**Kick-off: 1 kW AC servo motor with drive**

Small machine builders and retrofitters keep asking our dealers for a matched AC servo motor and cabinet drive that they can fit without a specialist. We plan 4,000 sets a year. It is a middle-priced product: cost matters, but a field failure costs us the dealer.

**Ratings.** 220 V supply, single- or three-phase; 1 kW; 4 N m continuous at 2,500 rpm, 3,000 rpm unloaded; 9 N m peak from the set. The motor must bear 12 N m, because dealers also pair it with larger drives. Position must resolve to 0.05 degrees or finer.

**Motor.**
- It fits the standard 80 mm servo face: 80 mm square, four M6 bolts on a 90 mm circle, spigot 70 h7 x 3, shaft 19 h6 x 35 with a 6 mm key.
- At most 210 mm behind the face, nothing beyond 60 mm from the axis, under 5 kg.
- The shaft takes 390 N sideways, 20 mm in front of the face, for 20,000 hours.
- It runs at rated load in 40 °C air on a 250 x 250 x 6 mm aluminium plate, among dust and coolant splashes.

**Drive.**
- It hangs on M5 screws 45 mm apart, within 85 wide, 230 high and 180 deep with its power plugs in.
- It takes our stocked 44-way and 15-way D-sub cables, an RS-485 line and the customer's braking resistor.

The set weighs under 6.5 kg. A dealer must be able to change a lead or the encoder without parting the motor.

We have machining, press, sheet-metal, winding, painting and electronics shops, and regular suppliers of forgings, mouldings, castings, profiles, circuit boards, rubber and cut film.

# The design

**What the ratings ask for**

4 N m at 2,500 rpm (262 rad/s) is 1,047 W. The hard cases are heat at 4 N m, 12 N m through every joint, and 390 N on the overhanging shaft.

An induction motor of this power is far wider than an 80 mm face. A stepper has the standstill torque but loses most of it by 2,500 rpm. That leaves a permanent-magnet synchronous motor.

**Fitting 4 N m behind an 80 mm face**

The stator is 74 mm outside and 42 mm in the bore, and the iron is 90 mm long. The shear at the magnets is 4 / (2π x 0.0203² x 0.09) = 17 kPa, which is reasonable without forced cooling.

A distributed winding needs about 25 mm of coil head at each end. Coils on single teeth need 7.2 mm, insulator included. The motor ends 193.8 mm behind its face, so distributed heads would take it to about 229 mm, past the 210 limit. I use twelve teeth, each with 33 turns of 0.8 mm wire, four coils in series per phase.

The rotor has eight poles of 3 mm magnets under a 0.2 mm glass-fibre wrap, with a 0.5 mm air gap. Twelve slots and eight poles cog every 15 degrees, so the magnets stand in three rings, each turned 5 degrees further.

The winding should give about 0.94 N m/A and 57 V per 1,000 rpm, both still to be tested. At 3,000 rpm that is 171 V, under the 220 V that the inverter can supply.

**Getting the heat out**

With hot magnets I expect 4 N m to take 4.9 A. At about 2.8 ohm hot between lines, the copper loses 1.5 x 2.8 x 4.9² = 101 W. The leaves are therefore 0.5 mm electrical steel M400-50A, because plain steel sheet would add iron loss that the winding can't afford.

The stack is shrunk into the aluminium housing 0.09 mm tight. At 80 K above room temperature the housing outgrows the steel by 11e-6 x 74 x 80 = 0.065 mm, which leaves 0.025 mm. An H7 bore may take 0.030 mm, so bore and stack must be paired by size, or the fit made tighter.

**A frame that leaves room for the bolts**

The M6 heads must pass along the motor's corners. The housing is hollowed there to 5.5 mm round each bolt axis, which clears a 10 mm head by 0.5 mm and leaves a 2.5 mm wall.

A die-cast housing would need draft: 1.5 degrees over 133 mm is 3.5 mm, more than the wall. So it is an extrusion in 6063, bored straight. In iron it would weigh 0.8 kg more and use up nearly all of the 5 kg.

The front flange, rear shield and encoder cover are short and full of ribs, bosses and pockets. At 4,000 a year they suit die casting in A380, with only seats, faces and holes machined. Four M4 screws at each end join the frame. At 12 N m each front screw has to hold 12 / (4 x 0.0408) = 74 N by friction.

**Shaft and bearings under 390 N**

A 6204 sits in front, centred 14 mm behind the face, and a 6202 behind it at 135.5 mm. The front one carries 390 x 155.5 / 121.5 = 499 N. With a 12.7 kN rating it lasts (12,700 / 499)³ = 16,500 million turns, or 110,000 hours at 2,500 rpm.

The front bearing is held endwise on both rings. The rear one floats on a wave washer, because the aluminium frame outgrows the steel shaft by about 0.1 mm.

The shaft stays 19 mm until 4.2 mm behind the face, under a 19 x 32 x 7 lip seal. A 20 mm seal would need the shaft's step in front of the face, and a hub would have only 31 mm of its 35 mm seat. The seal's width, and a 1.5 mm collar that backs the retaining ring, are why the front bearing starts 7 mm behind the face.

The C45 shaft bends hardest under its front bearing: 390 x 34 / 785 = 17 MPa. The 19 mm retaining-ring groove just in front of it sees 16 MPa, or 48 with a notch factor of 3; C45 endures about 200.

**Leads, encoder and splashes**

Leads that stood straight out would need a bend beyond the 60 mm limit. Each outlet instead turns its lead forward, 0.55 mm clear of the housing's flat. The outlets reach 50.8 mm from the axis. A screwed grip takes the pull on the sheath.

The bought encoder has 2,500 lines, which gives 10,000 counts a turn, or 0.036 degrees. A spring tether holds it against turning and yields to run-out.

A lip seal, two O-rings, flat gaskets and sealing bushes close the motor. Inside the cover, loops of wire let it come 45 mm off before two plugs are pulled and the earth lug is unscrewed.

**A drive cooled by its side**

A heat sink on the drive's back could be at most 85 mm wide. On the left side it is 136.5 mm deep, so I put it there. A fan would wear and draw in dust. Nineteen upright fins give about 0.11 m² of surface; at 6 W/m²K, each 10 W warms it by 15 K.

The power module, rectifier and braking transistor are screwed straight to the sink. Pockets keep their live legs at least 3 mm from the metal. The power board stands 9 mm off the sink and the control board 36 mm beyond that. The 35 mm bus capacitors stand behind the control board's rear edge.

The cover is 1 mm steel, laser-cut and folded. This needs no mould, and its openings are easily changed. It has no vents: that keeps most dust out, but the boards run warmer.

**Building and opening it**

1. The stator is bonded, wound and impregnated, then dropped into the warm housing over a locating pin.
2. The rotor goes into the front flange. The lip seal follows over a thin sleeve, which guards it from the keyway's edges. Together they enter the stator on a fixture.
3. The rear shield, encoder and cover follow.
4. In the drive, all but the cover and its display builds up from the sink. A ribbon joins the two large boards.
5. The cover slides on from the front and plugs the display into the control board.

**Check against the brief**

- **Standard face, shaft and key:** met; the shaft is 19 mm over its whole 35 mm, up to the face.
- **Motor size:** met, 193.8 mm long and 53.7 mm from the axis, at the flange's corners.
- **Mass:** met by estimate, 4.1 kg for the motor and 5.6 kg for the set.
- **Drive size:** met, 74.4 x 206 x 159 mm over screw heads and power plugs.
- **M5 screws, D-subs, RS-485, braking resistor:** met; a resistor of 50 ohm or more draws at most 395 / 50 = 7.9 A through the 15 A transistor.
- **Single- or three-phase supply:** met on three phases at about 5.6 A, not yet shown on one at about 10 A, both through 16 A fuses. On one phase each bus capacitor sees about √(10² - 4²) / 2 = 4.6 A of ripple; if its rating is lower, larger ones must go in.
- **4 N m continuous:** to be tested. I estimate 139 °C in the winding against 145 allowed, so this is the tightest margin in the motor. If it fails, the 210 mm limit leaves 16 mm for a longer stack.
- **Drive temperature at 1 kW:** to be tested, once the losses are summed. The width leaves 10 mm for longer fins.
- **Speed:** met on voltage; to be confirmed under load.
- **9 N m peak:** not shown yet. With hot magnets 10 A would give only about 8.2 N m, so the drive's limit is 12 A: 12 x 0.82 = 9.8 N m. That leaves 9% for the torque per amp, which is still to be tested; under 9 / 12 = 0.75 N m/A the limit must rise. The crest of 12 x 1.41 = 17 A stays under the power module's 20 A, and the current sensors are chosen to read to 25 A. The drive allows 12 A for 1 s at a time and holds the average heating to that of 4.9 A. The lead's 11 A plugs thus see (12 / 11)² = 1.2 times their rated heating, but only for that second.
- **12 N m on the motor:** met in the shaft, 16 x 12,000 / (π x 19³) = 9 MPa, and the key, 1,263 / (19 x 2.5) = 27 MPa, where C45 yields at about 300. The front screws' 74 N needs 500 N of clamp each, and an M4 gives over 2,000. The stator's hot fit stays open, as above. It takes 12.8 A cool and 14.7 A hot, above the 11 A of the lead's plugs, so it can only be a short peak. That and the magnets' resistance to demagnetising are to be tested.
- **390 N for 20,000 hours:** met on bearing fatigue; grease and lip seal are to be tested.
- **Resolution:** met, 0.036 degrees against 0.05.
- **Dust and splashes:** to be tested.
- **Changing a lead or encoder:** met, but a new lead's contacts must be threaded through the cover before they are clicked into their plug. Setting a new encoder in phase by hand would be live work in an open motor, so the drive finds the angle itself, with the cover back on and the shaft uncoupled. At a command from its keys it draws the rotor slowly through a full turn each way with a steady current, and stores the mean angle at which the encoder's index mark passes. At each later start the U V W tracks, corrected by that angle, serve until the mark passes. A larger drive needs the same function.
- **Cost:** not costed.
- **Fitting without a specialist:** not shown; the two extension cables aren't in the model, and a dealer has to try the wiring.

design.py (build123d, millimetres) builds the pieces and their assembly, and ends with product, the parts list, where each made piece names the folder of its shop programs. Its other words: bodies: what moves as one, the first standing still; joins: how the copies of a body hold; joints: a tree, each at 0 in the pose drawn; holds_by: the pair that keeps a setting, or hand, or load; loose: taken away before the rest moves; cables: drawn only; order: each copy with the way it comes from, and how far; show: about six seconds of the product at work; stands: false if it is held, hung or bolted down; mounted: what a wall, door or bench holds; in_place: wound, tied or threaded where it sits; yearly: how many are made in a year; spec: the ratings, loads, sizes and flows of such a product; drives: what moves each axis; tools: tool points with their payload. Part 1 of 3:

FILE: design.py
"""AC servo set: an 80 mm, 1 kW, 4 N m motor and its 220 V drive, as delivered."""
import math
from functools import cache

from build123d import *


# ---- Motor. Its own z runs rearward from the mounting face, and its own -y is up. ----
FRAME, FRAME_R, FLANGE_T = 80, 7, 8
BOLT_CIRCLE, BOLT_HOLE, BOLT_CHAMFER, BOLT_ROOM = 90, 6.5, 0.5, 5.5  # standard 80 mm servo flange
SPIGOT_D, SPIGOT_H, SPIGOT_CHAMFER = 70, 3, 0.8  # 70 h7 x 3
POCKET_IN, POCKET_OUT, POCKET_DEPTH, POCKET_RIB, POCKET_R, POCKET_DRAFT = 20, 31, 2.5, 7, 2, 10
TIE_AT, TIE_NOTCH, TIE_SINK = (35, 21), 8.5, 4.5  # one of four M4 screws; the others follow at quarter turns
HOUSING_L, SHIELD_T, COVER_L = 133, 8, 44
GROOVES, SHOULDER_R = ((15.5, 18.3, 1.8), (20.8, 22.8, 1.2)), 2  # from, to, depth; on each side of each flat
NAMEPLATE, NAMEPLATE_R, NAMEPLATE_AT, FILM_T = (30, 40), 2, 67, 0.2
SHAFT_D, SHAFT_OUT, COLLAR_AT = 19, 35, 4.2  # 19 h6 x 35; the 20 mm collar begins behind the seal's lip
KEY_W, KEY_L, KEY_DEPTH, KEY_AT, KEY_TURN, KEY_FIT = 6, 25, 3.5, -20, -15, 0.03  # DIN 6885 A in a P9 keyway; under the cap
CAP_L, CAP_WALL, CAP_GRIP, CAP_TIGHT, CAP_VENT, CAP_VENT_AT, CAP_DIMPLE = 30, 1, 3, 0.3, 2, 10.6, (7, 0.15)
CAST_STOCK, CAST_DRAFT, CORE_DRAFT, CAST_FILLET, ROOT_FILLET, LEAD_IN = 0.5, 1.5, 3, 1.2, 0.6, 0.5
M3_CLEAR, M4_CLEAR, PRESS, PILOT_PLAY, EDGE_BREAK = 3.4, 4.5, 0.04, 0.01, 0.3

SEAL = (19, 32, 7)  # bore, outside, width
SEAL_AT, SEAL_LIP_D, RELIEF_D, RELIEF = -2.5, 30, 41, 0.7
FRONT_BEARING, FRONT_BEARING_AT = (20, 47, 14, 28.6), 7  # 6204: bore, outside, width, inner ring
REAR_BEARING, REAR_BEARING_AT = (15, 35, 11, 21.4), 130  # 6202
BORE_RING, SHAFT_RING, RING_PLAY = (49.5, 1.75, 4), (19, 1.2, 2.6), 0.1  # DIN 472, DIN 471: groove, thickness, width
WAVE_WASHER = (28, 34.4, 1.5, 0.3)  # bore, outside, fitted height, strip
FRONT_HUB, REAR_HUB = (27, 24.5), (20.5, 11.5)  # radius, reach
PILOT_H, PILOT_IN, WEB_AT, RIB_T, RIB_H = 4.5, 33.3, 3, 2.4, 7
ORING_BORES, ORING_CORD, ORING_GROOVE, ORING_AT = (70, 71), 1.5, (2.1, 1.15), 1.1  # front and rear; groove: width, depth
HOUSING_CORED, FRONT_PILOT_D, PORT_DEPTH = 72, 73, 11

STATOR_D, STATOR_BORE, STACK_AT, STACK_L, LEAF_T = 74, 42, 33.5, 90, 0.5
STATOR_FIT, STATOR_NOTCH = 0.09, (4.2, 1.3)  # still tight with the housing at 100 deg C; notch: width, depth
PIN_D, PIN_SEAT, STATOR_PIN_L, STATOR_PIN_AT, STATOR_TURN = 4, 3.98, 4, 83, 15  # the notch lies behind a tooth, and runs over the pin as the stator goes in
SLOTS, TOOTH_W, SLOT_IN, SLOT_OUT, SLOT_MOUTH, SLOT_R = 12, 6, 22.6, 33.2, 2.6, 0.8
LINER_T, LINER_PLAY, WEDGE_T, WEDGE_HALF, WEDGE_OUT = 0.25, 0.03, 0.5, 2.75, 4  # the wedge stands out between the coil heads
END_T, END_H, END_WALL_IN, END_D, END_GUARD = 3, 8, 34, 71, (22.4, 23.9, 6, 6.5)  # 3 mm of creepage from coil to core; guard: from, to, width, height
PEG_HOLE, PEG_D, PEG_L, PEG_R = 2, 1.9, 2.5, 34  # two pegs centre and clock each end insulator
NEEDLE_LANE, COIL_ROWS = 2.2, ((END_GUARD[1], 2), (32, 4.2), (32.6, 2.1))  # free for the winding needle; radius and height of the head
WIRE_D, COIL_DRILL, CORE_DRILL = 0.8, 1, 1.3
STAR_BORE, STAR_PADS, STAR_LEAD_R, STAR_LEADS = 46, 30.5, 25.2, (-13, 0, 13)
CORE_D, CORE_SEAT_D, SHOULDER_D, TAIL_SHOULDER_D = 34.5, 22, 27, 20.5
POLES, MAGNET_RINGS, MAGNET_T, MAGNET_ARC, SKEW, GLUE, WRAP_T = 8, 3, 3, 38, 5, 0.05, 0.2
MAGNET_RIB = (1.8, 0.8, 0.25)  # between the magnets: width, height, corner radius
BALANCE_D, BALANCE_T = 38, 3  # the rings also stop the magnets endwise
ENCODER_D, ENCODER_L, ENCODER_NOSE, ENCODER_GAP = 37, 26.5, (26, 4.5), 1
HUB_D, HUB_L, TAIL_D, TAIL_IN, HUB_WEB = 12, 23.4, 10, 14, 3
ENCODER_SOCKET, ENCODER_SOCKET_AT = (8, 11, 4.6), (2, -11)  # depth, width, height
TETHER, TETHER_T, TETHER_AT, TETHER_RIVET = (29, 35), 0.3, 3, 3  # the encoder's spring plate: bore and outside of its ring
TETHER_FOOT, TETHER_SCREW_R, TETHER_SWING = (11, 24.8), 21.5, 3  # foot: width and reach; its slot eases the screws into their taps, and the drive finds the phase
SHIELD_WEB, SHIELD_BORE, SHIELD_RECESS, COVER_PILOT, BOSS_D = 3.5, 26, (34, 2), (26, 28.5, 3), 7
EARTH_R, EARTH_ANGLE, SHIELD_TAP = 22.3, 55, (6.5, 7.5)  # tap: depth of thread and hole
WAY, WAY_AT = (15.6, 5.8, 1.6), (0, 24.9)  # window for the winding's socket: width, height, corner radius
WINDING_SOCKET, WINDING_PLUG, WINDING_PITCH = (13.8, 5.6, 6, 14), (9.5, 10), 4.2  # socket: width, height, length before and behind the shield's face; plug: nose, body
COVER_AF, COVER_R, COVER_WALL, COVER_END, COVER_DRAFT = 62, 5, 2.2, 2.5, 1.3
COVER_FOOT, FOOT_T, COVER_SCREW_R, FOOT_TIP, PAD_W, PAD_STOCK, PAD_THROUGH = 66, 3, 34.5, 28.3, 32, 1.1, 8
PAD_TAP, PAD_RIB_D, PAD_RIB_AT = (6, 7.5), 8, 27  # blind: depth of thread and hole
GASKET_T, GASKET_SET, STOP_D, STOP_HOLE = 1, 0.8, 5.4, 6  # stops round the screws set the squeeze at 20 %
LEAD_HOLE, LEAD_HOLE_AT, SLEEVE_L, SLEEVE_T = 9, (0, 3), 6, 0.4
BUSH_BORE, BUSH_GRIP, BUSH_IN = 6.2, 0.2, 3.2  # the bush seals on the sheath
GRIP_AT, GRIP_BITE, GRIP_BAR, GRIP_RIDGE, GRIP_BOSS = (5.8, -5.6), 0.6, (5.4, 3, 2.4), 1.6, (4.8, 1.75, 7.3)  # cord grip; bar: width, thickness, holes; boss: outside, hole, its depth
OUTLET, OUTLET_EAVE, OUTLET_TOP, OUTLET_WALL, OUTLET_R = (32, 24, 17), 7, 17, 2, 3
OUTLET_SCREW, OUTLET_NOTCH, OUTLET_SEAT, LEAD_H, BUSH_D, BUSH_L = 11, 6.4, 3, 10, 8.5, 8
OUTLET_AT, OUTLET_SIDES, LEAD_D = 23, (0, 90), 6.5  # motor lead on top, encoder lead on the right

HOUSING_AT, SHIELD_AT = FLANGE_T, FLANGE_T + HOUSING_L
SHIELD_END, STACK_MID, STACK_END = SHIELD_AT + SHIELD_T, STACK_AT + STACK_L / 2, STACK_AT + STACK_L
COVER_AT, ENCODER_AT = SHIELD_END + GASKET_SET, SHIELD_END + ENCODER_GAP
TAIL_END, VALLEY = ENCODER_AT + TAIL_IN, BOLT_CIRCLE / 2 * math.cos(math.pi / 4)
MAGNET_IN, MAGNET_PITCH = CORE_D / 2 + GLUE, STACK_L / MAGNET_RINGS

# ---- Drive. Its own origin is the lower front corner of the right wall. ----
CASE_W, CASE_D, CASE_H, COVER_T, PLATE_T, SEAM = 60, 147, 184, 1, 1.5, 0.4
DRIVE_AT, DRIVE_LEAN = (-70, -8.5, 1.87), 2.4
EAR_UP, EAR_DOWN, WALL_SLOT, WALL_SLOT_PITCH, SLOT_UP, SLOT_DOWN = 14, 8, 6.5, 45, 8, 6  # slots for M5 screws
SIDE_SCREW_Y, SIDE_SCREW_Z = 138, (39, 151)
SHEET_CLEAR = 3.8  # M3 holes in folded sheet
TAB_Z, TAB_RELIEF, RIGHT_TAB_Y, LEFT_TAB_Y, CLINCH_HOLE = (26, 164), 2, 132, 127, 4.2
PLATE_SCREW_Z, DRIVER_WAY = (54, 136), 9  # notches in the right tab let a straight driver reach the plate's screws
SINK_FACE, SINK_BASE, FIN_TIP, SINK_FRONT = -54, 6, -72, 9
FINS, FIN_PITCH, FIN_FIRST, FIN_T, FRONT_FIN_T, END_FIN_T = 19, 7.4, 10.6, 1.8, 4.5, 2.6
SERRATIONS, SERRATION_PITCH, SERRATION_DEPTH = 6, 1.6, 0.2
EARTH_SCREW_AT = (-66, 14)
OVERLAY_T, OVERLAY_EDGE = 0.254, (1, 2.2)  # 10 mil film; margins: left, top and bottom; right
KEYS, KEY_FIRST, KEY_PITCH, KEY_Z, KEY_SIZE, KEY_R, KEY_RISE = 4, -44.2, 10.3, 137.7, 8.6, 1.5, 0.35
KEY_WINDOW = (10.5, 3)  # height and corner radius: one window behind all keys, over which the film lies free
LAMP_X, LAMP_Z, LAMP_D = -9.2, (151.8, 145.7), 3
WINDOW, WINDOW_Z = (41, 13), 165  # the overlay is clear and tinted there
LABEL, LABEL_R, LABEL_AT = (86, 62), 0.5, (73, 95)
POLE_PITCH, LOCK_OUT, HEADER_END, HEADER = 7.5, 6.75, 3.2, (8.4, 12, 1.5)  # header: height, depth, stand-out
MAINS_POLES, MAINS_Z, MOTOR_POLES, MOTOR_Z = 6, 96.4, 4, 41.2
POWER_PLUG, PLUG_LUG, POWER_PIN_Y = (15, 10.5), (6.4, 8.5), 8.5  # height and depth; lug: size and depth
BUS_PITCH, BUS_Z, BUS_HEADER, BUS_PLUG, BUS_PIN_Y = 3.81, 113.9, (7.3, 9.2, 1), (11, 8.5), 7
DSUB_44 = (47.04, 38.4, ((15, 15.52), (15, 16.67), (14, 15.52)))  # IEC 60807: posts, shell, and for each row its contacts and the place of the first
DSUB_15 = (24.99, 16.3, ((5, 4.32), (5, 5.46), (5, 4.32)))
DSUB_WINDOW = (10.6, 3)  # it takes the plug's shell too: width, and length over the socket's shell
DSUB_44_Z, DSUB_15_Z, DSUB_H, DSUB_FLANGE, DSUB_OUT, DSUB_UP = 79.4, 34.3, 7.9, (12, 5.8, 0.9), 6.2, 6
DSUB_PITCH, DSUB_ROW, DSUB_BODY, DSUB_PIN_Y, POST_AF, POST_H = 2.29, 1.98, 9, 5, 4.75, 5
BOARD_T, BOARD_Z, BOARD_FRONT, BOARD_NOTCH, BOARD_HOLE = 1.6, (8, 178), 2.2, (14, 127), 3.2
POWER_BOARD_END, CONTROL_BOARD_END, SHORT_SPACER, LONG_SPACER, SPACER_AF, SPACER_STUD = 140, 101, 9, 36, 5, 5
DISPLAY_X, DISPLAY_Z, DISPLAY_STANDOFF, DISPLAY_POSTS = (-52.5, -2.5), (129, 180), 8, ((-47, 176), (-9, 176), (-47, 150), (-21, 150))
SWITCH, SWITCH_LEGS, LAMP_H, LAMP_SPACER, LAMP_LEGS = (6, 3.5, 8.3), (6.5, 4.5), 7.8, (4.5, 3.5), 2.54  # switch: size, body, height over all
MODULE, MODULE_SCREWS, MODULE_ROWS, ACCESS_D = (24, 38, 3.5), 35, 14.6, 7  # super-mini DIP power module
BRIDGE, BRIDGE_HOLE, BRIDGE_PINS, BRIDGE_PITCH = (25, 35, 5), 7, 22, 7.5
CHOPPER, CHOPPER_HOLE, CHOPPER_TAB = (15.9, 10.2, 4.7), 3.3, 2.7  # TO-220, fully insulated
CHOPPER_LEGS = [(-15.6, 2.54), (-19.6, 0), (-15.6, -2.54)]  # gate, collector, emitter
MODULE_LAND, RELIEF_W, RELIEF_DEPTH, RELIEF_R = 17, 11, 2, 3.5
BUS_CAPACITOR, BUS_CAPACITORS_AT, CAPACITOR_PINS = (35, 35), ((121.5, 117), (121.5, 153.5)), ((-5, 0), (5, 0))  # diameter and height
INSULATOR_T, INSULATOR_HOLE = 0.5, 6.5
POWER_LINK, CONTROL_LINK = (122, 27), (88, 48)  # middles of the ribbon's headers
LINK_POLES, LINK_PITCH, LINK_Z, LINK_SOCKET_H, LINK_GAP, LINK_PIN_L = 10, 2.54, 152.5, 8.5, 0.2, 6  # the display board plugs straight on to the control board


def fin_gap(k):
    """The middle of a gap between fins, where a drill comes out clear."""
    return FIN_FIRST + FIN_PITCH * (k + 0.5)


SINK_END, PORT_X, PORT_Y = CASE_D - PLATE_T, SINK_FACE - SINK_BASE / 2, (fin_gap(0), fin_gap(12))
STACK_POSTS = [(fin_gap(k), z) for k in (1, 11) for z in (14, 172)]  # y, z; they carry both boards
POWER_POSTS = [(fin_gap(16), 12), (fin_gap(16), 174), (fin_gap(1), 66)]
PLATE_SCREWS = [(fin_gap(16), z) for z in PLATE_SCREW_Z]
MODULE_AT, BRIDGE_AT, CHOPPER_AT = (fin_gap(8), 45), (fin_gap(9), 112), (fin_gap(5), 81)
MODULE_BOLTS = [(MODULE_AT[0], MODULE_AT[1] + side * MODULE_SCREWS / 2) for side in (-1, 1)]
MODULE_POWER_PINS = [(-MODULE_ROWS, 2.54 * k) for k in (-6, -5, -4, -1, 1, 3, 5)]  # NW, NV, NU, W, V, U, P
MODULE_SIGNAL_PINS = [(MODULE_ROWS, 1.778 * k) for k in (10, 7.5, 5, *range(2, -11, -1))]  # three bootstrap pins, then the inputs
BRIDGE_LEGS = [(-BRIDGE_PINS, BRIDGE_PITCH * k) for k in (2, 1, 0, -1, -2)]
POWER_X = SINK_FACE + SHORT_SPACER  # underside of the power board
CONTROL_X = POWER_X + BOARD_T + LONG_SPACER  # part side of the control board
DSUB_X, KEY_X = CONTROL_X - DSUB_UP, [KEY_FIRST + KEY_PITCH * k for k in range(KEYS)]
LINK_X, LINK_Y = CONTROL_X + BOARD_T + LINK_PITCH / 2, DISPLAY_STANDOFF + BOARD_T + LINK_SOCKET_H + LINK_GAP  # face of the display's header
BOTTOM = (Align.CENTER, Align.CENTER, Align.MIN)


# ---- Geometry shared by several pieces ----
def tan(degrees):
    return math.tan(math.radians(degrees))


def polar(r, degrees):
    return r * math.cos(math.radians(degrees)), r * math.sin(math.radians(degrees))


def quarters(x, y):
    return [(x, y), (-y, x), (-x, -y), (y, -x)]


def all_round(quarter):
    """Corners (x, y, radius) of one quarter, repeated at quarter turns."""
    return [(*quarters(x, y)[k], r) for k in range(4) for x, y, r in quarter]


def turned(corners, degrees):
    c, s = polar(1, degrees)
    return [(x * c - y * s, x * s + y * c, *r) for x, y, *r in corners]


def row(count, pitch):
    return [pitch * (k - (count - 1) / 2) for k in range(count)]


def outline(corners, plane=Plane.XY):
    """A closed sketch through (x, y) or (x, y, radius of that corner)."""
    points = [c[:2] for c in corners]
    clockwise = sum((b[0] - a[0]) * (b[1] + a[1]) for a, b in zip(points, points[1:] + points[:1])) > 0
    with BuildSketch(plane) as sketch:
        Polygon(*(points[::-1] if clockwise else points), align=None)
        for radius in sorted({c[2] for c in corners if len(c) > 2}):
            spots = [Vector(*c[:2]) for c in corners if c[2:] == (radius,)]
            fillet([v for v in sketch.vertices() if any((Vector(v) - s).length < 1e-5 for s in spots)], radius)
    return sketch.sketch


def half_section(corners):
    """A sketch through (radius, z), to be revolved about z."""
    return outline(corners, Plane.XZ)


def rectangle(x0, x1, y0, y1, radius=0):
    return [(x, y, radius) if radius else (x, y) for x, y in ((x0, y0), (x1, y0), (x1, y1), (x0, y1))]


def centred(at, wide, high, radius=1):
    return rectangle(at[0] - wide / 2, at[0] + wide / 2, at[1] - high / 2, at[1] + high / 2, radius)


def ring(bore, outside, z0, z1, chamfer=0):
    """The half section of a ring whose four edges are broken."""
    a, b, c = bore / 2, outside / 2, chamfer
    if not c:
        return half_section(rectangle(a, b, z0, z1))
    return half_section([(a, z0 + c), (a + c, z0), (b - c, z0), (b, z0 + c), (b, z1 - c), (b - c, z1), (a + c, z1), (a, z1 - c)])


def discs(points, d, plane=Plane.XY):
    with BuildSketch(plane) as sketch:
        with Locations(*points):
            Circle(d / 2)
    return sketch.sketch


def squares(points, size, plane=Plane.XY):
    with BuildSketch(plane) as sketch:
        with Locations(*points):
            Rectangle(size, size)
    return sketch.sketch


def level(z):
    return Plane.XY.offset(z)


def pilot_with_groove(radius, face, way):
    """The turned outline of a housing spigot, from its face to its tip: O-ring groove and lead-in."""
    start, (width, depth) = face + way * ORING_AT, ORING_GROOVE
    tip = face + way * PILOT_H
    return [(radius, face), (radius, start), (radius - depth, start), (radius - depth, start + way * width), (radius, start + way * width),
            (radius, tip - way * LEAD_IN), (radius - LEAD_IN, tip), (PILOT_IN - 0.5, tip)]


# ---- Motor: frame ----
def tie_notches(z):
    """Four seats for the screw heads, each open to the nearest side."""
    with BuildSketch(level(z)) as sketch:
        with PolarLocations(0, 4):
            with Locations((TIE_AT[0] + TIE_NOTCH, TIE_AT[1])):
                SlotCenterToCenter(2 * TIE_NOTCH, TIE_NOTCH)
    return sketch.sketch


def spigot_pockets(z):
    with BuildSketch(level(z)) as sketch:
        Circle(POCKET_OUT)
        Circle(POCKET_IN, mode=Mode.SUBTRACT)
        for angle in (45, -45):
            Rectangle(FRAME, POCKET_RIB, rotation=angle, mode=Mode.SUBTRACT)
        fillet(sketch.vertices(), POCKET_R)
    return sketch.sketch


@cache
def front_flange_casting():
    front, back, tip, (hub, hub_end) = -CAST_STOCK, FLANGE_T + CAST_STOCK, FLANGE_T + PILOT_H + CAST_STOCK, FRONT_HUB
    seat, floor, pilot = FRONT_BEARING[1] / 2 - 0.3, FRONT_BEARING_AT + CAST_STOCK, FRONT_PILOT_D / 2 + CAST_STOCK
    with BuildPart() as part:
        with BuildSketch(level(back)):
            RectangleRounded(FRAME, FRAME, FRAME_R)
        extrude(amount=front - back, taper=CAST_DRAFT)
        Cylinder(PILOT_IN + 1, FRAME, mode=Mode.SUBTRACT)
        revolve(half_section([
            (SEAL_LIP_D / 2 - 0.8, -SPIGOT_H), (SPIGOT_D / 2 + CAST_STOCK, -SPIGOT_H), (SPIGOT_D / 2 + CAST_STOCK + 0.2, front), (pilot + 0.2, back), (pilot, tip),
            (PILOT_IN + (tip - WEB_AT) * tan(CORE_DRAFT), tip), (PILOT_IN, WEB_AT, CAST_FILLET), (hub + 0.7, WEB_AT, CAST_FILLET), (hub - 0.2, hub_end),
            (seat, hub_end), (seat - 0.7, floor, CAST_FILLET), (SEAL_LIP_D / 2 - 0.3, floor)]), Axis.Z)
        with BuildSketch(level(WEB_AT - 0.5)):  # ribs between hub and rim
            with PolarLocations((hub + PILOT_IN) / 2, 8):
                Rectangle(PILOT_IN - hub + 3, RIB_T + 0.5)
        extrude(amount=RIB_H, taper=CORE_DRAFT)
        fillet(part.edges(Select.NEW), ROOT_FILLET)
        with BuildPart(mode=Mode.SUBTRACT) as pockets:
            for mouth in spigot_pockets(-SPIGOT_H).faces():
                extrude(mouth, amount=POCKET_DEPTH, dir=(0, 0, 1), taper=POCKET_DRAFT)
            fillet(pockets.edges().group_by(Axis.Z)[-1], 0.8)
        extrude(tie_notches(TIE_SINK), amount=front - TIE_SINK, taper=-CORE_DRAFT, mode=Mode.SUBTRACT)
        extrude(discs(quarters(VALLEY, VALLEY), BOLT_HOLE - 0.5, level(front)), amount=back - front, taper=CORE_DRAFT, mode=Mode.SUBTRACT)
    return part.part


def flange_bore():
    """Seal seat, its lip, the bearing's shoulder and seat, and the retaining ring's groove."""
    seal, seat, lip, (groove, thick, _) = SEAL[1] / 2, FRONT_BEARING[1] / 2, SEAL_AT + SEAL[2], BORE_RING
    at, end, relief = FRONT_BEARING_AT + FRONT_BEARING[2], FRONT_HUB[1], FRONT_BEARING_AT - RELIEF
    return [(seal + LEAD_IN, -SPIGOT_H), (seal, LEAD_IN - SPIGOT_H), (seal, lip), (SEAL_LIP_D / 2, lip), (SEAL_LIP_D / 2, relief), (RELIEF_D / 2, relief),
            (RELIEF_D / 2, FRONT_BEARING_AT), (seat, FRONT_BEARING_AT), (seat, at), (groove / 2, at), (groove / 2, at + thick + RING_PLAY),
            (seat, at + thick + RING_PLAY), (seat, end - LEAD_IN), (seat + LEAD_IN, end)]


def flange_face():
    return [(SPIGOT_D / 2 - SPIGOT_CHAMFER, -SPIGOT_H), (SPIGOT_D / 2, SPIGOT_CHAMFER - SPIGOT_H), (SPIGOT_D / 2, 0), (FRAME, 0)]


def make_front_flange():
    with BuildPart() as part:
        add(front_flange_casting())
        revolve(half_section([(0, -SPIGOT_H), *flange_bore(), (0, FRONT_HUB[1])]), Axis.Z, mode=Mode.SUBTRACT)
        revolve(half_section([*flange_face(), (FRAME, -SPIGOT_H)]), Axis.Z, mode=Mode.SUBTRACT)
        pilot = pilot_with_groove(FRONT_PILOT_D / 2 - PILOT_PLAY, FLANGE_T, 1)
        revolve(half_section([(FRAME, FLANGE_T), *pilot, (pilot[-1][0], FRONT_HUB[1]), (FRAME, FRONT_HUB[1])]), Axis.Z, mode=Mode.SUBTRACT)
        with Locations(Plane.XY.rotated((180, 0, 0))):
            with Locations(*quarters(VALLEY, VALLEY)):
                CounterSinkHole(BOLT_HOLE / 2, BOLT_HOLE / 2 + BOLT_CHAMFER, FLANGE_T, 90)
        extrude(discs(quarters(*TIE_AT), M4_CLEAR), amount=FLANGE_T, mode=Mode.SUBTRACT)
    return part.part


def housing_corners():
    """The extruded outline: four grooved flats, hollowed at the corners for the mounting bolts."""
    top, side = FRAME / 2, VALLEY - BOLT_ROOM
    half = [c for a, b, deep in GROOVES for c in ((top, a, 0.5), (top - deep, a + 0.2, 0.5), (top - deep, b - 0.2, 0.5), (top, b, 0.5))] + [(top, side, SHOULDER_R)]
    quarter = half + [(side, side, BOLT_ROOM)] + [(y, x, r) for x, y, r in reversed(half)]
    return all_round(quarter)


def housing_bore():
    front, rear, shoulder = FRONT_PILOT_D / 2, STATOR_D / 2, STACK_AT - HOUSING_AT
    return [(front + LEAD_IN, 0), (front, LEAD_IN), (front, shoulder), (rear, shoulder), (rear, HOUSING_L - LEAD_IN), (rear + LEAD_IN, HOUSING_L)]


def make_housing():
    with BuildPart() as part:
        extrude(outline(housing_corners()), amount=HOUSING_L)
        revolve(half_section([(0, 0), *housing_bore(), (0, HOUSING_L)]), Axis.Z, mode=Mode.SUBTRACT)
        for z, way in ((0, 1), (HOUSING_L, -1)):
            extrude(discs(quarters(*TIE_AT), 4, level(z)), amount=way * PORT_DEPTH, mode=Mode.SUBTRACT)
            extrude(discs(quarters(*TIE_AT), 3.3, level(z)), amount=way * (PORT_DEPTH + 2), mode=Mode.SUBTRACT)
        extrude(discs([(0, STATOR_PIN_AT - HOUSING_AT)], PIN_SEAT, Plane.XZ), amount=FRAME, mode=Mode.SUBTRACT)  # for the stator's pin, under the nameplate
    return part.part


COVER_SCREWS = [polar(COVER_SCREW_R, 45 + 90 * k) for k in range(4)]
SHIELD_INNER_TAPS = [(TETHER_SCREW_R, 0), (-TETHER_SCREW_R, 0), polar(EARTH_R, EARTH_ANGLE)]
SHIELD_BOSS_END = -1
WASHER_AT = REAR_BEARING_AT + REAR_BEARING[2]


@cache
def rear_shield_casting():
    front, tip, web, (hub, reach) = -CAST_STOCK, -PILOT_H - CAST_STOCK, SHIELD_T - SHIELD_WEB, REAR_HUB
    top, side, pilot, seat = FRAME / 2, VALLEY - BOLT_ROOM, STATOR_D / 2 + CAST_STOCK, REAR_BEARING[1] / 2 - 0.3
    floor, recess = WASHER_AT + WAVE_WASHER[2] - SHIELD_AT - CAST_STOCK, SHIELD_T - SHIELD_RECESS[1]
    inner, outer, high = COVER_PILOT
    quarter = [(top, side, SHOULDER_R), (side, side, BOLT_ROOM), (side, top, SHOULDER_R)]
    with BuildPart() as part:
        extrude(outline(all_round(quarter), level(front)), amount=SHIELD_T - front, taper=CAST_DRAFT)
        Cylinder(PILOT_IN + 1, FRAME, mode=Mode.SUBTRACT)
        revolve(half_section([
            (SHIELD_BORE / 2 - 0.3, floor), (seat - 0.65, floor, CAST_FILLET), (seat, -reach), (hub, -reach), (hub + 0.7, web, CAST_FILLET), (PILOT_IN, web, CAST_FILLET),
            (PILOT_IN + (web - tip) * tan(CORE_DRAFT), tip), (pilot, tip), (pilot + 0.2, front), (pilot, SHIELD_T),
            (outer + 0.15, SHIELD_T), (outer - 0.1, SHIELD_T + high, 0.5), (inner + 0.3, SHIELD_T + high, 0.5), (inner, SHIELD_T),
            (SHIELD_RECESS[0] / 2, SHIELD_T), (SHIELD_RECESS[0] / 2 - 0.3, recess), (SHIELD_BORE / 2 - 0.7, recess)]), Axis.Z)
        extrude(discs(COVER_SCREWS + SHIELD_INNER_TAPS, BOSS_D, level(web + 0.5)), amount=SHIELD_BOSS_END - web - 0.5, taper=CORE_DRAFT)
        with BuildSketch(level(web + 0.5)):  # ribs between hub and rim
            with PolarLocations((hub + PILOT_IN) / 2, 4, 22.5):
                Rectangle(PILOT_IN - hub + 3, RIB_T + 0.5)
        extrude(amount=-RIB_H, taper=CORE_DRAFT)
        fillet(part.edges(Select.NEW), ROOT_FILLET)
        with BuildSketch(level(SHIELD_T - TIE_SINK)):  # seats of the screw heads, open to the corner
            with PolarLocations(0, 4):
                with Locations((TIE_AT[0] - TIE_NOTCH / 2, TIE_AT[1] - TIE_NOTCH / 2)):
                    RectangleRounded(2 * TIE_NOTCH, 2 * TIE_NOTCH, TIE_NOTCH / 2, align=Align.MIN)
        extrude(amount=TIE_SINK, taper=-CORE_DRAFT, mode=Mode.SUBTRACT)
    return part.part


def shield_bore():
    """Bearing seat, the wave washer's floor, and the way of the shaft's tail."""
    seat, mouth, floor = REAR_BEARING[1] / 2 + 0.01, -REAR_HUB[1], WASHER_AT + WAVE_WASHER[2] - SHIELD_AT
    return [(seat + LEAD_IN, mouth), (seat, mouth + LEAD_IN), (seat, floor), (SHIELD_BORE / 2, floor), (SHIELD_BORE / 2, SHIELD_T - 1)]


def make_rear_shield():
    with BuildPart() as part:
        add(rear_shield_casting())
        revolve(half_section([(0, -REAR_HUB[1]), *shield_bore(), (0, SHIELD_T - 1)]), Axis.Z, mode=Mode.SUBTRACT)
        pilot = pilot_with_groove(STATOR_D / 2 - PILOT_PLAY, 0, -1)
        revolve(half_section([(FRAME, 0), *pilot, (pilot[-1][0], -REAR_HUB[1]), (FRAME, -REAR_HUB[1])]), Axis.Z, mode=Mode.SUBTRACT)
        extrude(discs(quarters(*TIE_AT), M4_CLEAR), amount=SHIELD_T, mode=Mode.SUBTRACT)
        extrude(outline(centred(WAY_AT, *WAY)), amount=SHIELD_T + COVER_PILOT[2], mode=Mode.SUBTRACT)
        extrude(discs(COVER_SCREWS + SHIELD_INNER_TAPS, 3, level(SHIELD_T)), amount=-SHIELD_TAP[0], mode=Mode.SUBTRACT)
        extrude(discs(COVER_SCREWS + SHIELD_INNER_TAPS, 2.5, level(SHIELD_T)), amount=-SHIELD_TAP[1], mode=Mode.SUBTRACT)
    return part.part


def octagon(across, radius):
    return [(*polar(across / 2 / math.cos(math.pi / 8), 22.5 + 45 * k), radius) for k in range(8)]


COVER_FOOT_CORNERS = all_round([(COVER_FOOT / 2, PAD_W / 2 - 1, COVER_R), (FOOT_TIP, FOOT_TIP, COVER_R), (PAD_W / 2 - 1, COVER_FOOT / 2, COVER_R)])
COVER_GASKET_BORE, OUTLET_SCREWS = 2 * COVER_PILOT[1] + 0.4, [(-OUTLET_SCREW, 0), (OUTLET_SCREW, 0)]
PADS = [Plane(Rot(0, 0, side) * Location((0, -COVER_FOOT / 2, OUTLET_AT), (90, 0, 0))) for side in OUTLET_SIDES]


@cache
def encoder_cover_casting():
    roof = COVER_L - COVER_END
    with BuildPart() as part:
        extrude(outline(octagon(COVER_AF, COVER_R)), amount=COVER_L, taper=COVER_DRAFT)
        fillet(part.faces().sort_by(Axis.Z)[-1].edges(), 2)
        extrude(outline(COVER_FOOT_CORNERS), amount=FOOT_T, taper=CORE_DRAFT)
        with BuildSketch():  # pads for the outlets
            with Locations(*[Rot(0, 0, side) for side in OUTLET_SIDES]):
                add(outline(rectangle(-PAD_W / 2 - 0.8, PAD_W / 2 + 0.8, -COVER_FOOT / 2 - PAD_STOCK, -PAD_W / 2 - 4, 1.5)))
        extrude(amount=OUTLET_AT + OUTLET[1] / 2 + 1, taper=COVER_DRAFT)
        with BuildPart(mode=Mode.SUBTRACT) as room:
            extrude(outline(octagon(COVER_AF - 2 * COVER_WALL, COVER_R - COVER_WALL + 1)), amount=roof, taper=COVER_DRAFT + 0.2)
            fillet(room.faces().sort_by(Axis.Z)[-1].edges(), CAST_FILLET)
            ribs = [p for side in OUTLET_SIDES for p in turned([(x, -PAD_RIB_AT) for x, _ in OUTLET_SCREWS], side)]  # they keep the outlets' screw holes blind
            extrude(discs(ribs, PAD_RIB_D, level(roof)), amount=OUTLET_AT - PAD_RIB_D / 2 - roof, taper=CAST_DRAFT, mode=Mode.SUBTRACT)
        extrude(discs(COVER_SCREWS, STOP_D), amount=-GASKET_SET, taper=CORE_DRAFT)
        for amount in (FOOT_T, -GASKET_SET):
            extrude(discs(COVER_SCREWS, M3_CLEAR), amount=amount, taper=-CORE_DRAFT, mode=Mode.SUBTRACT)
    return part.part


def make_encoder_cover():
    with BuildPart() as part:
        add(encoder_cover_casting())
        for plane in PADS:
            extrude(squares([(0, 0)], FRAME, plane), amount=3, mode=Mode.SUBTRACT)
            extrude(discs([LEAD_HOLE_AT], LEAD_HOLE, plane), amount=-PAD_THROUGH, mode=Mode.SUBTRACT)
            extrude(discs(OUTLET_SCREWS, 3, plane), amount=-PAD_TAP[0], mode=Mode.SUBTRACT)
            extrude(discs(OUTLET_SCREWS, 2.5, plane), amount=-PAD_TAP[1], mode=Mode.SUBTRACT)
    return part.part


def make_cover_gasket():
    with BuildPart() as part:
        with BuildSketch():
            add(outline(COVER_FOOT_CORNERS))
            Circle(COVER_GASKET_BORE / 2, mode=Mode.SUBTRACT)
            add(discs(COVER_SCREWS, STOP_HOLE), mode=Mode.SUBTRACT)
        extrude(amount=GASKET_T)
    return part.part


def outlet_notches(width, z):
    with BuildSketch(level(z)) as sketch:
        with PolarLocations(OUTLET_SCREW + OUTLET_NOTCH, 2):
            SlotCenterToCenter(2 * OUTLET_NOTCH, width)
    return sketch.sketch


@cache
def outlet_body(inset):
    """The outlet's hood, or with an inset the room under it."""
    wide, long, high = OUTLET[0] / 2 - inset, OUTLET[1] / 2 - inset, OUTLET[2] - inset
    eave, top = OUTLET_EAVE - inset / 3, OUTLET_TOP / 2 - inset / 2
    with BuildPart() as part:
        extrude(outline(rectangle(-wide, wide, -long, long, OUTLET_R - inset)), amount=high, taper=CAST_DRAFT)
        gable = [(-wide, 0), (wide, 0), (wide, eave), (top, high, 2 - inset / 2), (-top, high, 2 - inset / 2), (-wide, eave)]
        extrude(outline(gable, Plane.XZ), amount=long, both=True, mode=Mode.INTERSECT)
        seat = 0 if inset else OUTLET_SEAT
        extrude(outlet_notches(OUTLET_NOTCH + 1.4 * inset, seat), amount=OUTLET[2], taper=-1, mode=Mode.SUBTRACT)
    return part.part


GRIP_SCREWS, GRIP_SEAT = [(side * GRIP_AT[0], GRIP_AT[1]) for side in (-1, 1)], LEAD_H - LEAD_D / 2


def make_lead_outlet():
    boss, hole, deep = GRIP_BOSS
    saddle = LEAD_H + LEAD_D / 2 - GRIP_BITE
    with BuildPart() as part:
        with BuildSketch(level(GRIP_SEAT)):  # bosses of the cord grip, each tied to the wall behind it
            for x, y in GRIP_SCREWS:
                with Locations((x + math.copysign(0.8, x), y + 0.8)):
                    SlotCenterToCenter(2.2, boss, rotation=math.copysign(45, x))
        extrude(amount=OUTLET[2] - GRIP_SEAT, taper=-0.5)
        extrude(outline(centred((0, GRIP_AT[1]), 2 * GRIP_AT[0], GRIP_RIDGE, 0), level(saddle)), amount=OUTLET[2] - saddle, taper=-1)
        add(outlet_body(OUTLET_WALL), mode=Mode.INTERSECT)
        add(outlet_body(0) - outlet_body(OUTLET_WALL))
        extrude(discs(GRIP_SCREWS, hole, level(GRIP_SEAT)), amount=deep, mode=Mode.SUBTRACT)
        extrude(discs(OUTLET_SCREWS, STOP_D), amount=-GASKET_SET, taper=CAST_DRAFT)
        extrude(discs(OUTLET_SCREWS, M3_CLEAR, level(-GASKET_SET)), amount=GASKET_SET + OUTLET_SEAT, mode=Mode.SUBTRACT)
        extrude(discs([(0, LEAD_H)], BUSH_D, Plane.XZ.offset(OUTLET[1] / 2)), amount=-OUTLET_WALL - 1, mode=Mode.SUBTRACT)
    return part.part


def make_cord_grip():
    """Two screws draw it on to the outlet's bosses; its ridge and the outlet's then bite into the sheath."""
    wide, thick, hole = GRIP_BAR
    with BuildPart() as part:
        with BuildSketch():
            SlotCenterToCenter(2 * GRIP_AT[0], wide)
        extrude(amount=-thick, taper=1)
        extrude(outline(centred((0, 0), LEAD_D - 1, GRIP_RIDGE, 0.4)), amount=GRIP_BITE, taper=20)
        extrude(discs([(x, 0) for x, _ in GRIP_SCREWS], hole), amount=-thick, mode=Mode.SUBTRACT)
    return part.part


def make_outlet_gasket():
    with BuildPart() as part:
        with BuildSketch():
            RectangleRounded(*OUTLET[:2], OUTLET_R)
            add(discs([LEAD_HOLE_AT], LEAD_HOLE), mode=Mode.SUBTRACT)
            add(discs(OUTLET_SCREWS, STOP_HOLE), mode=Mode.SUBTRACT)
        extrude(amount=GASKET_T)
    return part.part


def make_nameplate():
    with BuildPart() as part:
        with BuildSketch():
            RectangleRounded(*NAMEPLATE, NAMEPLATE_R)
        extrude(amount=FILM_T)
    return part.part


# ---- Motor: stator ----
def slot_half_width(x, inset=0):
    return x * tan(180 / SLOTS) - (TOOTH_W / 2 + inset) / math.cos(math.pi / SLOTS)


def slot_corners():
    """A slot about +x, with its mouth running out into the bore."""
    half = [(STATOR_BORE / 2 - 1, SLOT_MOUTH / 2), (SLOT_IN, SLOT_MOUTH / 2), (SLOT_IN, slot_half_width(SLOT_IN), SLOT_R), (SLOT_OUT, slot_half_width(SLOT_OUT), SLOT_R)]
    return [(x, -y, *r) for x, y, *r in half] + half[::-1]


def slotted_ring(outside, bore):
    with BuildSketch() as sketch:
        Circle(outside / 2)
        Circle(bore / 2, mode=Mode.SUBTRACT)
        slot = outline(slot_corners())
        with PolarLocations(0, SLOTS):
            add(slot, mode=Mode.SUBTRACT)
    return sketch.sketch


NOTCH_CORNERS = turned(rectangle(-STATOR_NOTCH[0] / 2, STATOR_NOTCH[0] / 2, -STATOR_D / 2 - 1, STATOR_NOTCH[1] - STATOR_D / 2, 0.4), -STATOR_TURN)
PEGS = [polar(PEG_R, 180 / SLOTS + 180 * k) for k in range(2)]


def make_stator_lamination():
    with BuildPart() as part:
        extrude(slotted_ring(STATOR_D + STATOR_FIT, STATOR_BORE), amount=LEAF_T)
        extrude(outline(NOTCH_CORNERS), amount=LEAF_T, mode=Mode.SUBTRACT)
        extrude(discs(PEGS, PEG_HOLE), amount=LEAF_T, mode=Mode.SUBTRACT)
    return part.part


def make_end_insulator():
    near, far, wide, high = END_GUARD
    with BuildPart() as part:
        extrude(slotted_ring(END_D, STATOR_BORE + 0.2), amount=END_T)
        revolve(half_section([(END_WALL_IN, END_T), (END_D / 2, END_T), (END_D / 2 - 0.1, END_H), (END_WALL_IN + 0.1, END_H)]), Axis.Z)
        with BuildSketch(level(END_T)):  # guards that keep the turns out of the bore
            with PolarLocations((near + far) / 2, SLOTS, 180 / SLOTS):
                Rectangle(far - near, wide - 0.2)
        extrude(amount=high - END_T, taper=1)
        extrude(discs(PEGS, PEG_D), amount=-PEG_L, taper=2)
    return part.part


LINER_L, LINED = STACK_L + 2 * END_T, LINER_PLAY + LINER_T


def liner_corners(inset):
    near, far, radius = SLOT_IN + inset, SLOT_OUT - inset, round(SLOT_R - inset, 3)
    half = [(near, SLOT_MOUTH / 2), (near, slot_half_width(near, inset), radius), (far, slot_half_width(far, inset), radius)]
    return [(x, -y, *r) for x, y, *r in half] + half[::-1]


def make_slot_liner():
    with BuildPart() as part:
        extrude(outline(liner_corners(LINER_PLAY) + liner_corners(LINED)[::-1]), amount=LINER_L)
    return part.part


def wedge_corners():
    """A bar that shuts the slot behind the liner's lips, and a fin that parts the two phases."""
    near, far, fin = SLOT_IN + LINED + LINER_PLAY, SLOT_OUT - LINED - LINER_PLAY, WEDGE_T / 2
    half = [(near, WEDGE_HALF, 0.4), (near + WEDGE_T, WEDGE_HALF), (near + WEDGE_T, fin, 0.3), (far, fin, 0.2)]
    return [(x, -y, *r) for x, y, *r in half] + half[::-1]


WEDGE_L = LINER_L + 2 * WEDGE_OUT


def make_slot_wedge():
    with BuildPart() as part:
        extrude(outline(wedge_corners()), amount=WEDGE_L)
    return part.part


def make_coil():
    """Thirty-three turns round a tooth that lies along +x; both ends stand up through the star board."""
    eye = TOOTH_W / 2 + LINED
    halves = [min(r * tan(180 / SLOTS) - NEEDLE_LANE / 2 / math.cos(math.pi / SLOTS), eye + head) for r, head in COIL_ROWS]
    with BuildPart() as part:
        loft([outline(rectangle(-half, half, -LINER_L / 2 - head, LINER_L / 2 + head, head), Plane.YZ.offset(r)) for (r, head), half in zip(COIL_ROWS, halves)], ruled=True)
        extrude(outline(rectangle(-eye, eye, -LINER_L / 2, LINER_L / 2), Plane.YZ), amount=STATOR_D / 2, mode=Mode.SUBTRACT)
        ends = [polar(STAR_PADS, side * 90 / SLOTS) for side in (-1, 1)]
        extrude(discs(ends, WIRE_D, level(LINER_L / 2 + 1)), amount=END_H - END_T + BOARD_T - 0.4)
    return part.part


COIL_END_ANGLES = [[(k + 0.5 + side / 4) * 360 / SLOTS for side in (-1, 1)] for k in range(SLOTS)]
COIL_ENDS = [[polar(STAR_PADS, angle) for angle in pair] for pair in COIL_END_ANGLES]
STAR_LEAD_PADS = [polar(STAR_LEAD_R, angle - 90) for angle in STAR_LEADS]


def make_star_board():
    with BuildPart() as part:
        revolve(ring(STAR_BORE, END_D, 0, BOARD_T), Axis.Z)
        extrude(discs([end for pair in COIL_ENDS for end in pair], COIL_DRILL), amount=BOARD_T, mode=Mode.SUBTRACT)
        extrude(discs(STAR_LEAD_PADS, CORE_DRILL), amount=BOARD_T, mode=Mode.SUBTRACT)
    return part.part


# ---- Motor: rotor ----
def shaft_steps():
    """Diameter and rear end of each step, from the output end."""
    groove, thick, _ = SHAFT_RING
    journal = FRONT_BEARING[0] + 0.01
    return [(SHAFT_D, COLLAR_AT), (journal, FRONT_BEARING_AT - thick - RING_PLAY), (groove, FRONT_BEARING_AT), (journal, FRONT_BEARING_AT + FRONT_BEARING[2]),
            (SHOULDER_D, STACK_AT - BALANCE_T), (CORE_SEAT_D + PRESS, STACK_END + BALANCE_T), (TAIL_SHOULDER_D, REAR_BEARING_AT),
            (REAR_BEARING[0] + 0.01, WASHER_AT + 1), (TAIL_D - 0.02, TAIL_END)]


def shaft_profile():
    steps, points, start = shaft_steps(), [], -SHAFT_OUT
    for k, (d, end) in enumerate(steps):
        r, first, last = d / 2, (1, 0.3, 0, 0, LEAD_IN, 0, 0, 0, 0)[k], (0, 0, 0, 0, LEAD_IN, LEAD_IN, LEAD_IN, LEAD_IN, LEAD_IN)[k]
        points += [(r - first, start), (r, start + first)] if first else [(r, start)]
        points += [(r, end - last), (r - last, end)] if last else [(r, end)]
        start = end
    return points


END_HOLES = ((6, 5, 14, 18), (4, 3.3, 11, 14))  # DIN 332 D centre holes, front and rear: thread, core, their depths


def make_shaft():
    with BuildPart() as part:
        (front, front_core, front_tap, front_deep), (rear, rear_core, rear_tap, rear_deep) = END_HOLES
        front_hole = [(0, front_deep), (front_core / 2, front_deep), (front_core / 2, front_tap), (front / 2, front_tap), (front / 2, 1 / tan(30)), (front / 2 + 1, 0)]
        rear_hole = [(rear / 2 + 0.5, 0), (rear / 2, 0.5 / tan(30)), (rear / 2, rear_tap), (rear_core / 2, rear_tap), (rear_core / 2, rear_deep), (0, rear_deep)]
        revolve(half_section([(r, z - SHAFT_OUT) for r, z in front_hole] + shaft_profile() + [(r, TAIL_END - z) for r, z in rear_hole]), Axis.Z)
        with BuildSketch(Plane.XZ.offset(SHAFT_D / 2 - KEY_DEPTH)):
            with Locations((0, KEY_AT)):
                SlotCenterToCenter(KEY_L - KEY_W, KEY_W - KEY_FIT, rotation=90)
        extrude(amount=KEY_W, mode=Mode.SUBTRACT)
    return part.part


def rotor_corners():
    """Eight round seats for the magnets, the first about +x, and a rib after each."""
    (wide, high, corner), r = MAGNET_RIB, CORE_D / 2
    arc = MAGNET_ARC / 2 - 2
    off = 180 / POLES - arc
    root = (r - wide / 2 * math.sin(math.radians(off))) / math.cos(math.radians(off))
    rib = [(root, -wide / 2, corner), (r + high, -wide / 2, corner), (r + high, wide / 2, corner), (root, wide / 2, corner)]
    pole = [(r / math.cos(math.radians(arc)), 0, r), *turned(rib, 180 / POLES)]
    return [c for k in range(POLES) for c in turned(pole, 360 / POLES * k)]


def make_rotor_lamination():
    with BuildPart() as part:
        extrude(outline(rotor_corners()), amount=LEAF_T)
        Hole(CORE_SEAT_D / 2)
    return part.part


def make_balance_ring():
    with BuildPart() as part:
        revolve(ring(CORE_SEAT_D, BALANCE_D, 0, BALANCE_T, EDGE_BREAK), Axis.Z)
    return part.part


def make_magnet():
    with BuildPart() as part:
        revolve(ring(2 * MAGNET_IN, 2 * (MAGNET_IN + MAGNET_T), 0.1, MAGNET_PITCH - 0.1), Axis.Z, MAGNET_ARC)
    return part.part


def make_magnet_wrap():
    bore = 2 * (MAGNET_IN + MAGNET_T)
    with BuildPart() as part:
        revolve(ring(bore, bore + 2 * WRAP_T, 0, STACK_L), Axis.Z)
    return part.part

def cap_section(grow, z):
    """The shaft end with its key, grown all round."""
    with BuildSketch(level(z)) as sketch:
        Circle(SHAFT_D / 2 + grow)
        half, top = KEY_W / 2 + 0.2 + grow, KEY_DEPTH - KEY_W - SHAFT_D / 2 - 0.2 - grow
        add(outline([(-half, 0), (-half, top, 0.4 + grow / 2), (half, top, 0.4 + grow / 2), (half, 0)]))
    return sketch.sketch


CAP_FLARE, CAP_BLEND, CAP_RIBS = 0.3, 0.4, (-30, 90, 210)


@cache
def cap_room():
    with BuildPart() as part:
        extrude(cap_section(-CAP_TIGHT / 2, 0), amount=CAP_GRIP)
        loft([cap_section(-CAP_TIGHT / 2, CAP_GRIP), cap_section(CAP_FLARE, CAP_L - CAP_WALL)], ruled=True)
    return part.part


def make_shaft_cap():
    with BuildPart() as part:
        loft([cap_section(CAP_WALL - 0.1, -CAP_WALL), cap_section(CAP_WALL + CAP_FLARE - 0.1, CAP_L - CAP_WALL)], ruled=True)
        fillet(part.faces().sort_by(Axis.Z)[0].edges(), CAP_BLEND)
        for angle in CAP_RIBS:  # three fine ribs along the skirt
            loft([discs([polar(SHAFT_D / 2 + CAP_WALL - 0.2 + flare, angle)], d, level(z)) for flare, d, z in ((0, 0.6, 0), (CAP_FLARE, 0.8, CAP_L - CAP_WALL))], ruled=True)
        add(cap_room(), mode=Mode.SUBTRACT)
        extrude(discs([(0, -CAP_VENT_AT)], CAP_VENT), amount=-CAP_WALL, mode=Mode.SUBTRACT)
        extrude(discs([(0, 0)], CAP_DIMPLE[0], level(-CAP_WALL)), amount=CAP_DIMPLE[1], taper=45, mode=Mode.SUBTRACT)
    return part.part


# ---- Motor: bought parts ----
def make_key():
    with BuildPart() as part:
        with BuildSketch(Plane.XZ):
            SlotOverall(KEY_L, KEY_W, rotation=90)
        extrude(amount=KEY_W)
        chamfer(part.faces().filter_by(Axis.Y).edges(), 0.3)
    return part.part


def raceway(bearing, gap):
    """The line between the two rings: the balls stand in the inner ring's groove."""
    land, wide = bearing[3] / 2 + gap, bearing[2]
    return [(land, 0), (land, wide / 2 - 2 + gap), (land - 1, wide / 2 - 1 + gap), (land - 1, wide / 2 + 1 - gap), (land, wide / 2 + 2 - gap), (land, wide)]


def make_inner_ring(bearing):
    with BuildPart() as part:
        revolve(half_section([(bearing[0] / 2, 0), *raceway(bearing, 0), (bearing[0] / 2, bearing[2])]), Axis.Z)
    return part.part


def make_outer_ring(bearing):
    outside, wide = bearing[1] / 2, bearing[2]
    with BuildPart() as part:
        revolve(half_section([(outside, 0.3), (outside - 0.3, 0), *raceway(bearing, 0.02), (outside - 0.3, wide), (outside, wide - 0.3)]), Axis.Z)
    return part.part


def make_retaining_ring(size, inside):
    groove, thick, wide = size
    bore, outside = (groove - 2 * wide, groove) if inside else (groove, groove + 2 * wide)
    eyes = [polar((bore + outside) / 4, 90 + side * 16) for side in (-1, 1)]
    with BuildPart() as part:
        revolve(ring(bore, outside, 0, thick), Axis.Z)
        extrude(outline([(0, 0), polar(outside, 82), polar(outside, 98)]), amount=thick, mode=Mode.SUBTRACT)
        extrude(discs(eyes, wide / 2), amount=thick, mode=Mode.SUBTRACT)
    return part.part


def make_wave_washer():
    bore, outside, high, strip = WAVE_WASHER
    with BuildPart() as part:
        for k in range(3):
            stations = [(0, 0), (20, 0), (60, high - strip), (80, high - strip), (120, 0)]
            for (a, za), (b, zb) in zip(stations, stations[1:]):
                cuts = [Plane.XZ.rotated((0, 0, 120 * k + a + (b - a) * i / 4)) for i in range(5)]
                loft([outline(rectangle(bore / 2, outside / 2, z := za + (zb - za) * i / 4, z + strip), cut) for i, cut in enumerate(cuts)])
    return part.part


def make_shaft_seal():
    a, b, w = SEAL[0] / 2, SEAL[1] / 2 + 0.1, SEAL[2]  # its rubber jacket is 0.2 over the seat
    with BuildPart() as part:
        revolve(half_section([(b - 0.4, 0), (b, 0.4), (b, w), (b - 1.3, w), (b - 1.3, 1.6), (a + 2.6, 1.6), (a + 2.2, w - 0.5), (a + 0.8, w - 0.5), (a - 0.1, w - 1.5),
                              (a + 0.9, 1.8), (a + 0.1, 0.5), (a + 1.6, 0.6), (a + 2.2, 0), (a + 3.2, 0), (a + 3.4, 0.4), (a + 4, 0.4), (a + 4.2, 0)]), Axis.Z)
    return part.part


def make_o_ring(bore):
    with BuildPart() as part:
        Torus((bore + ORING_CORD) / 2, ORING_CORD / 2)
    return part.part


def hub_race(gap):
    """The hub's outside, which runs in the encoder's own bearings."""
    r = HUB_D / 2 + gap
    return [(r, 1), (r, 6 - gap), (r + 1, 6 - gap), (r + 1, 12 + gap), (r, 12 + gap), (r, HUB_L + gap)]


def make_encoder_body():
    """It rides on the shaft by its own bearings; two short posts carry its spring plate."""
    (nose, step), outside, (long, wide, high) = ENCODER_NOSE, ENCODER_D / 2, ENCODER_SOCKET
    with BuildPart() as part:
        revolve(half_section([*hub_race(0.03), (4.5, HUB_L + 0.03), (4.5, ENCODER_L), (outside, ENCODER_L, 0.8), (outside, step), (nose / 2, step), (nose / 2, 1)]), Axis.Z)
        extrude(discs([(0, side * sum(TETHER) / 4) for side in (-1, 1)], TETHER_RIVET, level(step)), amount=TETHER_AT + TETHER_T - step)
        extrude(outline(centred(ENCODER_SOCKET_AT, long, wide, 0), level(ENCODER_L)), amount=high)
        extrude(outline(keyed_section(0), Plane.YZ.offset(ENCODER_SOCKET_AT[0] - long / 2)), amount=long - 2, mode=Mode.SUBTRACT)
    return part.part


def make_encoder_tether():
    """A spring ring, riveted to the encoder at two points and standing on two feet between them: stiff against turning, soft to end float and run-out."""
    (bore, outside), (wide, reach), t, low = TETHER, TETHER_FOOT, TETHER_T, -ENCODER_GAP
    leg, top = outside / 2, TETHER_AT + t
    section = [(bore / 2 + 0.5, top), (leg + t, top, 2 * t), (leg + t, low + t, t), (reach, low + t), (reach, low), (leg, low, 2 * t), (leg, TETHER_AT, t), (bore / 2 + 0.5, TETHER_AT)]
    with BuildPart() as part:
        revolve(ring(bore, outside - 2 * t, TETHER_AT, top), Axis.Z)
        for way in (-1, 1):
            extrude(outline([(way * x, *rest) for x, *rest in section], Plane.XZ), amount=wide / 2, both=True)
        with BuildSketch(level(low)):
            with PolarLocations(TETHER_SCREW_R, 2):
                SlotCenterToCenter(TETHER_SWING, M3_CLEAR, rotation=90)
        extrude(amount=t, mode=Mode.SUBTRACT)
    return part.part


def keyed_section(grow):
    """The mouth of the encoder's socket, with one corner filled as its key."""
    _, wide, high = ENCODER_SOCKET
    (a, low), _, (b, top), _ = centred((ENCODER_SOCKET_AT[1], ENCODER_L + high / 2), wide - 1.4 + grow, high - 1.4 + grow, 0)
    return [(a, low), (b, low), (b, top), (a + 1, top), (a, top - 1)]


def make_encoder_wire_plug():
    long, wide, high = ENCODER_SOCKET
    mouth = Plane.YZ.offset(ENCODER_SOCKET_AT[0] - long / 2)
    with BuildPart() as part:
        extrude(outline(keyed_section(PRESS), mouth), amount=long - 2.2)
        extrude(outline(centred((ENCODER_SOCKET_AT[1], ENCODER_L + high / 2), wide - 0.6, high - 0.6, 0), mouth), amount=-3)
    return part.part


def make_encoder_hub():
    with BuildPart() as part:
        revolve(half_section([(TAIL_D / 2, 0), (HUB_D / 2, 0), *hub_race(0)[1:], (4, HUB_L), (4, TAIL_IN + HUB_WEB), (M4_CLEAR / 2, TAIL_IN + HUB_WEB), (M4_CLEAR / 2, TAIL_IN), (TAIL_D / 2, TAIL_IN)]), Axis.Z)
    return part.part


WINDING_POLES, CATCH = row(3, WINDING_PITCH), 0.5


def pole_noses(size, z):
    """Three square noses; the first has a corner off, as the key."""
    with BuildSketch(level(z)) as sketch:
        add(squares([(x, 0) for x in WINDING_POLES], size))
        chamfer(sketch.vertices().group_by(Axis.X)[0].sort_by(Axis.Y)[0], 1)
    return sketch.sketch


def make_winding_socket():
    """Its ledge lies on the rear shield, and its two ears snap under the shield's web."""
    wide, high, before, behind = WINDING_SOCKET
    side, ear, web = wide / 2, WAY[0] / 2 - 0.1, -SHIELD_WEB - 0.1
    with BuildPart() as part:
        extrude(outline(centred((0, 0), wide, high, 1.5)), amount=behind)
        extrude(outline(centred((0, 0), wide - 1.4, high, 1)), amount=-before)
        extrude(outline(rectangle(-5, 5, -high / 2 - 1.5, 0)), amount=1.2)
        hook = [(side - 0.5, 1), (ear, 1), (ear, web), (ear + CATCH, web), (ear - 0.2, -before), (side, -before), (side, 0), (side - 0.5, 0)]
        for way in (-1, 1):
            extrude(outline([(way * x, z) for x, z in hook], Plane.XZ), amount=1.2, both=True)
        extrude(outline([(-side, behind - 1), (-side - CATCH - 0.1, behind - 3), (-side - CATCH - 0.1, behind - 4), (-side, behind - 4)], Plane.XZ), amount=1.2, both=True)
        extrude(pole_noses(3.6, behind), amount=-WINDING_PLUG[0] - 0.2, mode=Mode.SUBTRACT)
    return part.part


def make_winding_plug():
    """z = 0 is the socket's mouth; the latch hooks behind the socket's ramp."""
    (wide, high, *_), (nose, body) = WINDING_SOCKET, WINDING_PLUG
    side = -wide / 2
    arm = side - CATCH - 0.2
    with BuildPart() as part:
        extrude(outline(centred((0, 0), wide, high, 1.5)), amount=body)
        extrude(pole_noses(3.4, 0), amount=-nose)
        latch = [(side, 7), (arm - 0.9, 7), (arm - 0.9, -6.5), (arm, -6.5), (side - 0.1, -4.8), (side - 0.1, -4.1), (arm, -4.1), (arm, 5.5), (side, 5.5)]
        extrude(outline(latch, Plane.XZ), amount=1.2, both=True)
    return part.part


LUG_BARREL = 5


def make_earth_lug():
    with BuildPart() as part:
        extrude(outline(rectangle(-LUG_BARREL - 1.6, 2.8, -2.6, 2.6, 2.4)), amount=0.8)
        extrude(discs([(-LUG_BARREL, 0)], 3.2), amount=7)
        extrude(discs([(-LUG_BARREL, 0)], 1.9, level(7)), amount=-5, mode=Mode.SUBTRACT)
        Hole(1.6)
    return part.part


def make_lead_bush():
    a, b = BUSH_BORE / 2, BUSH_D / 2
    with BuildPart() as part:
        revolve(half_section([(a, -BUSH_IN), (b, -BUSH_IN), (b + 0.55, 1 - BUSH_IN), (b + BUSH_GRIP, 1 - BUSH_IN), (b + BUSH_GRIP, 0), (b + 1, 0), (b + 1, 1.5), (b + 0.2, 1.5), (a + 0.75, BUSH_L), (a, BUSH_L)]), Axis.Z)
    return part.part


def make_sleeve(hole):
    """It lines a hole that wires pass."""
    with BuildPart() as part:
        revolve(ring(hole - 2 * SLEEVE_T, hole + 0.1, -SLEEVE_L, 0), Axis.Z)
    return part.part


def dee(length, height, plane=Plane.XY):
    """The outline of a D-sub shell, long along y, with its wide side at -x."""
    slope = height * tan(10)
    corners = [(-height / 2, -length / 2 - slope / 3), (height / 2, slope / 1.5 - length / 2), (height / 2, length / 2 - slope / 1.5), (-height / 2, length / 2 + slope / 3)]
    return outline([(x, y, round(height * 0.3, 2)) for x, y in corners], plane)


HOOD = (15, 33, 34)


def make_encoder_plug():
    """The moulded hood with its two thumb screws; the lead enters along +z."""
    thick, wide, long = HOOD
    with BuildPart() as part:
        plan = [(-8, 0, 1.5), (8, 0, 1.5), (wide / 2, 16, 3), (wide / 2, long, 1), (-wide / 2, long, 1), (-wide / 2, 16, 3)]
        extrude(outline(plan, Plane.YZ), amount=thick / 2, both=True)
        fillet(part.faces().filter_by(Axis.X).edges(), 0.8)
        revolve(half_section([(0, 0), (5.5, 0), *[(5.3 - 0.3 * k - dip, -1.5 * k - z) for k in range(4) for dip, z in ((0, 0.7), (0.5, 0.8), (0.5, 1.5))], (0, -6)]), Axis.Z)
        extrude(discs([(0, side * DSUB_15[0] / 2) for side in (-1, 1)], 6, level(1)), amount=14)
    return part.part
